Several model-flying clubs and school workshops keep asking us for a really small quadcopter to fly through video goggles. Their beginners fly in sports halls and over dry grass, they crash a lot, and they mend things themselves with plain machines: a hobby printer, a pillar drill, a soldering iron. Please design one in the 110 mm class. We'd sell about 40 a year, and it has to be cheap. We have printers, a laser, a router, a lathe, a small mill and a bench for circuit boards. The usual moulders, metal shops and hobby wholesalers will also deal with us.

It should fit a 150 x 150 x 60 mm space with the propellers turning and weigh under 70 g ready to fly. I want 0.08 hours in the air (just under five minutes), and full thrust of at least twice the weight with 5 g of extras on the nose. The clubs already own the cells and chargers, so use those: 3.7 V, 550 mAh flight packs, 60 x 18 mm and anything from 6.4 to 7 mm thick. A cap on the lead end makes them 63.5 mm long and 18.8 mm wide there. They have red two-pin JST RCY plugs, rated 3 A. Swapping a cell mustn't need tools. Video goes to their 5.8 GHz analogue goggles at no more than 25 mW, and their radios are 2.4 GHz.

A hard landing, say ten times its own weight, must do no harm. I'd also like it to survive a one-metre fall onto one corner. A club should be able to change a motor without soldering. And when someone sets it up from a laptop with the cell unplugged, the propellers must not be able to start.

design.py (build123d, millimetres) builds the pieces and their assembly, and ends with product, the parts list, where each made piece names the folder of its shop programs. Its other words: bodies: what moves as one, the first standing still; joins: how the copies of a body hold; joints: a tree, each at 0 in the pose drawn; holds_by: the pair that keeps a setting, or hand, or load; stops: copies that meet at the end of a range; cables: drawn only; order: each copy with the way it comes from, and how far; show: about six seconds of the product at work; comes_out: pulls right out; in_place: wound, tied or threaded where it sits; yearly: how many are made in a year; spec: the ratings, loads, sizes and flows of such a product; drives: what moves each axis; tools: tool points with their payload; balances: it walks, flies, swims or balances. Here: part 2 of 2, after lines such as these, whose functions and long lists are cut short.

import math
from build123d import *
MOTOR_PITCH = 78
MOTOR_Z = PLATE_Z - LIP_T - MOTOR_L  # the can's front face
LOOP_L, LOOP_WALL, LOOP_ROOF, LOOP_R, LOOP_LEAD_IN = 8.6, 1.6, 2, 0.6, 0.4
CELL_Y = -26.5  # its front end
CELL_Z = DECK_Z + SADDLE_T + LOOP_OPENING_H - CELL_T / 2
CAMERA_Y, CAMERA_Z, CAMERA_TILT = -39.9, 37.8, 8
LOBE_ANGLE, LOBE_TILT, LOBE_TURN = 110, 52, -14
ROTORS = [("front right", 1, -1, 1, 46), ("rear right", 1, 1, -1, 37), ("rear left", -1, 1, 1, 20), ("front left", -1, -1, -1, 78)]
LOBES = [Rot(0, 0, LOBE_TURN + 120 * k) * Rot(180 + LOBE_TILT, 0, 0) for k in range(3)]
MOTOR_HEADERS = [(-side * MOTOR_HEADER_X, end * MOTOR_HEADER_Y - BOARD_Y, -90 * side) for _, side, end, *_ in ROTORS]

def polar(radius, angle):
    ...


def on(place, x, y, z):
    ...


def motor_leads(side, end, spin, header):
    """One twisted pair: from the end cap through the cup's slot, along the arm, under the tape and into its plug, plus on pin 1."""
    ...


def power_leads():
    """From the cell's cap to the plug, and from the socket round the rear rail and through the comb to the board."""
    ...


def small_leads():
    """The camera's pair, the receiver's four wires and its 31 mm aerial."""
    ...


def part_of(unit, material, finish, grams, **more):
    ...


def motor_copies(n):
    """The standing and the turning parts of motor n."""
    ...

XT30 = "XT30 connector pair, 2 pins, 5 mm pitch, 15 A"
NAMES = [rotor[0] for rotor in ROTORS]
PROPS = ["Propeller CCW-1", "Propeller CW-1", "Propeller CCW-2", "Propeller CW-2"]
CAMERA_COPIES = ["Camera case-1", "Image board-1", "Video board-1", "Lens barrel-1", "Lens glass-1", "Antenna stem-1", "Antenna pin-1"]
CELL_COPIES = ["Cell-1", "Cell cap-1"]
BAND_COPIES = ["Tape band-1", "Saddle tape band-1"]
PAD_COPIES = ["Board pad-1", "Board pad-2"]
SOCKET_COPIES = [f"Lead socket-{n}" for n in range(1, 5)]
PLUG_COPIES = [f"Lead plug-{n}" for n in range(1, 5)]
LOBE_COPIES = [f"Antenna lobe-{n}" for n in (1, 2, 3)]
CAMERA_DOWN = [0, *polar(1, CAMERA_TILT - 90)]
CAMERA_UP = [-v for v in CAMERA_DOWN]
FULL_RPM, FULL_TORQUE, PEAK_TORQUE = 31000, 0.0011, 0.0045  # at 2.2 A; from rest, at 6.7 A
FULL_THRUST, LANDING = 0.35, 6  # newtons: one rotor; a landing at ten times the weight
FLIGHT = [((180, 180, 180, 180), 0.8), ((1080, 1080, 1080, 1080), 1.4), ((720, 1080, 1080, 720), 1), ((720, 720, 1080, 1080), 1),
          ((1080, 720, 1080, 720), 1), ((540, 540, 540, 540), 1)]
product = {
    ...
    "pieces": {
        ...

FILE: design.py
        "Power plug": part_of(XT30, "PA6", "#e8b818 plastic", 1),
    },
    "bodies": {"frame": ["Frame-1"], "battery": CELL_COPIES,
               **{f"{name} rotor": [*motor_copies(n)[1], prop] for n, (name, prop) in enumerate(zip(NAMES, PROPS), 1)}},
    "joins": [
        *[[f"Motor can-{n}", "Frame-1", "press"] for n in (1, 2, 3, 4)],  # each slit cup grips as a spring collar
        *[[prop, f"Motor shaft-{n}", "press"] for n, prop in enumerate(PROPS, 1)],
        *[[band, piece, "glue"] for band in BAND_COPIES for piece in ("Frame-1", "Tray-1")],  # adhesive tape, wound tight and lapped on itself
        ["Battery loop-1", "Tray-1", "glue"],
        ["Hood-1", "Camera holder-1", "glue"],
        ["Camera pad-1", "Camera holder-1", "glue"],  # the foam pads stick by their own adhesive, and peel off
        ["Camera case-1", "Camera pad-1", "glue"],
        *[[pad, piece, "glue"] for pad in PAD_COPIES for piece in ("Tray-1", "Flight board-1")],
        *[[part, "Flight board-1", "solder"] for part in (*SOCKET_COPIES, "Buzzer-1")],
        ["Receiver pad-1", "Tray-1", "glue"],
        ["Receiver-1", "Receiver pad-1", "glue"],
        ["Cell grip-1", "Tray-1", "glue"],
        ["Cell cap-1", "Cell-1", "glue"],  # by the cell's maker, over its tabs
        *[[lobe, end, "solder"] for lobe in LOBE_COPIES for end in ("Antenna stem-1", "Antenna pin-1")],
        ["Antenna glue-1", "Antenna stem-1", "glue"],
    ],
    "joints": [
        *[{"name": name, "type": "hinge", "on": "frame", "moves": f"{name} rotor", "at": [side * MOTOR_PITCH / 2, end * MOTOR_PITCH / 2, MOTOR_Z], "axis": [0, 0, -spin]}
          for name, side, end, spin, _ in ROTORS],
        {"name": "cell change", "type": "slide", "on": "frame", "moves": "battery", "at": [0, 0, CELL_Z], "axis": [0, 1, 0], "range": [0, LOOP_L / 2 - CELL_Y],
         "comes_out": True, "holds_by": ["Cell-1", "Cell grip-1"]},
    ],
    "stops": [{"joint": "cell change", "at": 0, "between": ["Cell-1", "Camera holder-1"]}],
    "drives": [{"joint": name, "by": [f"Motor can-{n}", f"Motor shaft-{n}"], "rated": FULL_TORQUE, "peak": PEAK_TORQUE, "speed": 6 * FULL_RPM} for n, name in enumerate(NAMES, 1)],
    "tools": [{"on": "Camera holder-1", "at": [0, CAMERA_Y, CAMERA_Z], "payload_kg": 0.005}],
    "balances": True,
    # Cell rail, 3.7 V, 4 A in hover, 9.4 A at full throttle, 14 A with one rotor blocked: cell - plug pair - J1, by 22 AWG silicone leads.
    #   As on all such craft the pack has no cut-off, which would drop it from the air: buzzer BZ1, lamp D5 and the radio's telemetry warn at 3.4 V.
    #   The plug pair is rated 15 A. Pulling it is the hard stop.
    #   Motors, 2.2 A each and 6.7 A for a moment from rest: low-side switches Q1 to Q4 (15 A) with flyback diodes and gate pull-downs,
    #   by 28 AWG twisted pairs and keyed plugs at J2 to J5, in the gap between the tape bands; all four have plus on pin 1.
    # 5 V rail, 0.4 A, from step-up converter U4, which holds it down to 2.5 V at the cell: camera and transmitter, 0.23 A, by a 28 AWG pair; and U3.
    # 3.3 V rail, 0.13 A, from regulator U3: processor U1, gyro and accelerometer U2 (on the board), and the receiver, by four 30 AWG wires.
    #   The leads on these two rails are soldered to the board: a motor could run from a socket there.
    #   The firmware turns Q1 to Q4 off at the radio's disarm switch, at the loss of the link and after a crash. There are no brakes and no encoders.
    # USB socket J8 and boot button SW1 are reached between the tape bands; TVS array U5 guards the data lines.
    #   USB feeds the 5 V rail alone, through a diode: the board is flashed and set up with the cell unplugged and the motors dead. The cell is charged off the craft.
    "cables": [*[lead for (_, side, end, spin, _), header in zip(ROTORS, MOTOR_HEADERS) for lead in motor_leads(side, end, spin, header)], *power_leads(), *small_leads()],
    "order": [
        {"put": ["Frame-1"]},
        *[{"put": sum(motor_copies(n), []), "from": [0, 0, -1], "travel": 12} for n in (1, 2, 3, 4)],
        {"group": "board", "steps": [  # its power leads are soldered, and it is flashed and tested, on the bench
            {"put": ["Flight board-1"]},
            {"put": [*SOCKET_COPIES, "Buzzer-1"], "from": [0, 0, -1], "travel": 5}]},
        {"group": "body", "steps": [
            {"put": ["Tray-1"]},
            {"put": ["Cell grip-1"], "from": [0, 0, 1], "travel": 5},
            {"put": ["Battery loop-1"], "from": [0, 0, 1], "travel": 8},
            {"put": [*PAD_COPIES, "Receiver pad-1"], "from": [0, 0, -1], "travel": 12},
            {"put": ["@board"], "from": [0, 0, -1], "travel": 12},
            {"put": ["Receiver-1"], "from": [0, 0, -1], "travel": 12}]},  # its wires are then soldered to the board
        {"put": ["@body"], "from": [0, 0, 1], "travel": 10},
        {"group": "camera", "steps": [
            {"put": CAMERA_COPIES},
            *[{"put": [lobe], "from": list(on(Rot(CAMERA_TILT, 0, 0) * place, *polar(1, LOBE_ANGLE / 2), 0)), "travel": 8} for lobe, place in zip(LOBE_COPIES, LOBES)],
            {"put": ["Antenna glue-1"], "in_place": "poured"}]},
        {"group": "nose", "steps": [
            {"put": ["Camera holder-1"]},
            {"put": ["Hood-1"], "from": CAMERA_UP, "travel": 5},
            {"put": ["Camera pad-1"], "from": CAMERA_DOWN, "travel": 25},
            {"put": ["@camera"], "from": CAMERA_DOWN, "travel": 28}]},
        {"put": ["@nose"], "from": [0, -1, 0], "travel": 25},
        {"put": [f"Tray screw-{n}" for n in (1, 2, 3, 4)], "from": [0, 0, -1], "travel": 12},
        {"put": PLUG_COPIES, "from": [0, 0, -1], "travel": 10},  # each comes crimped on its leads; the camera's pair is soldered to the board first, through the bay
        {"put": BAND_COPIES, "in_place": "wound"},
        {"put": PROPS, "from": [0, 0, -1], "travel": 8},
        {"put": CELL_COPIES, "from": [0, 1, 0], "travel": 55},
        {"put": ["Power socket-1", "Power plug-1"], "from": [0, 1, 0], "travel": 15},  # the socket comes on the board's leads and the plug on the cell's
    ],
    "show": [{"move": {name: sum(turns[k] for turns, _ in FLIGHT[:n + 1]) for k, name in enumerate(NAMES)}, "seconds": seconds, "steady": True} for n, (_, seconds) in enumerate(FLIGHT)],
    "spec": {
        "grams": 61,
        "volts": 3.7, "watts": 16, "run_hours": 0.08,
        # An arm yields at about 9 N on its motor, so the cup is backed up when a motor or propeller is pressed on. It lands on the hood and the cell's cap.
        "loads": [*[{"on": f"Motor can-{n}", "newtons": FULL_THRUST, "way": [0, 0, -1]} for n in (1, 2, 3, 4)],
                  *[{"on": piece, "newtons": LANDING, "way": [0, 0, -1]} for piece in ("Hood-1", "Cell cap-1", "Battery loop-1")]],
    },
}
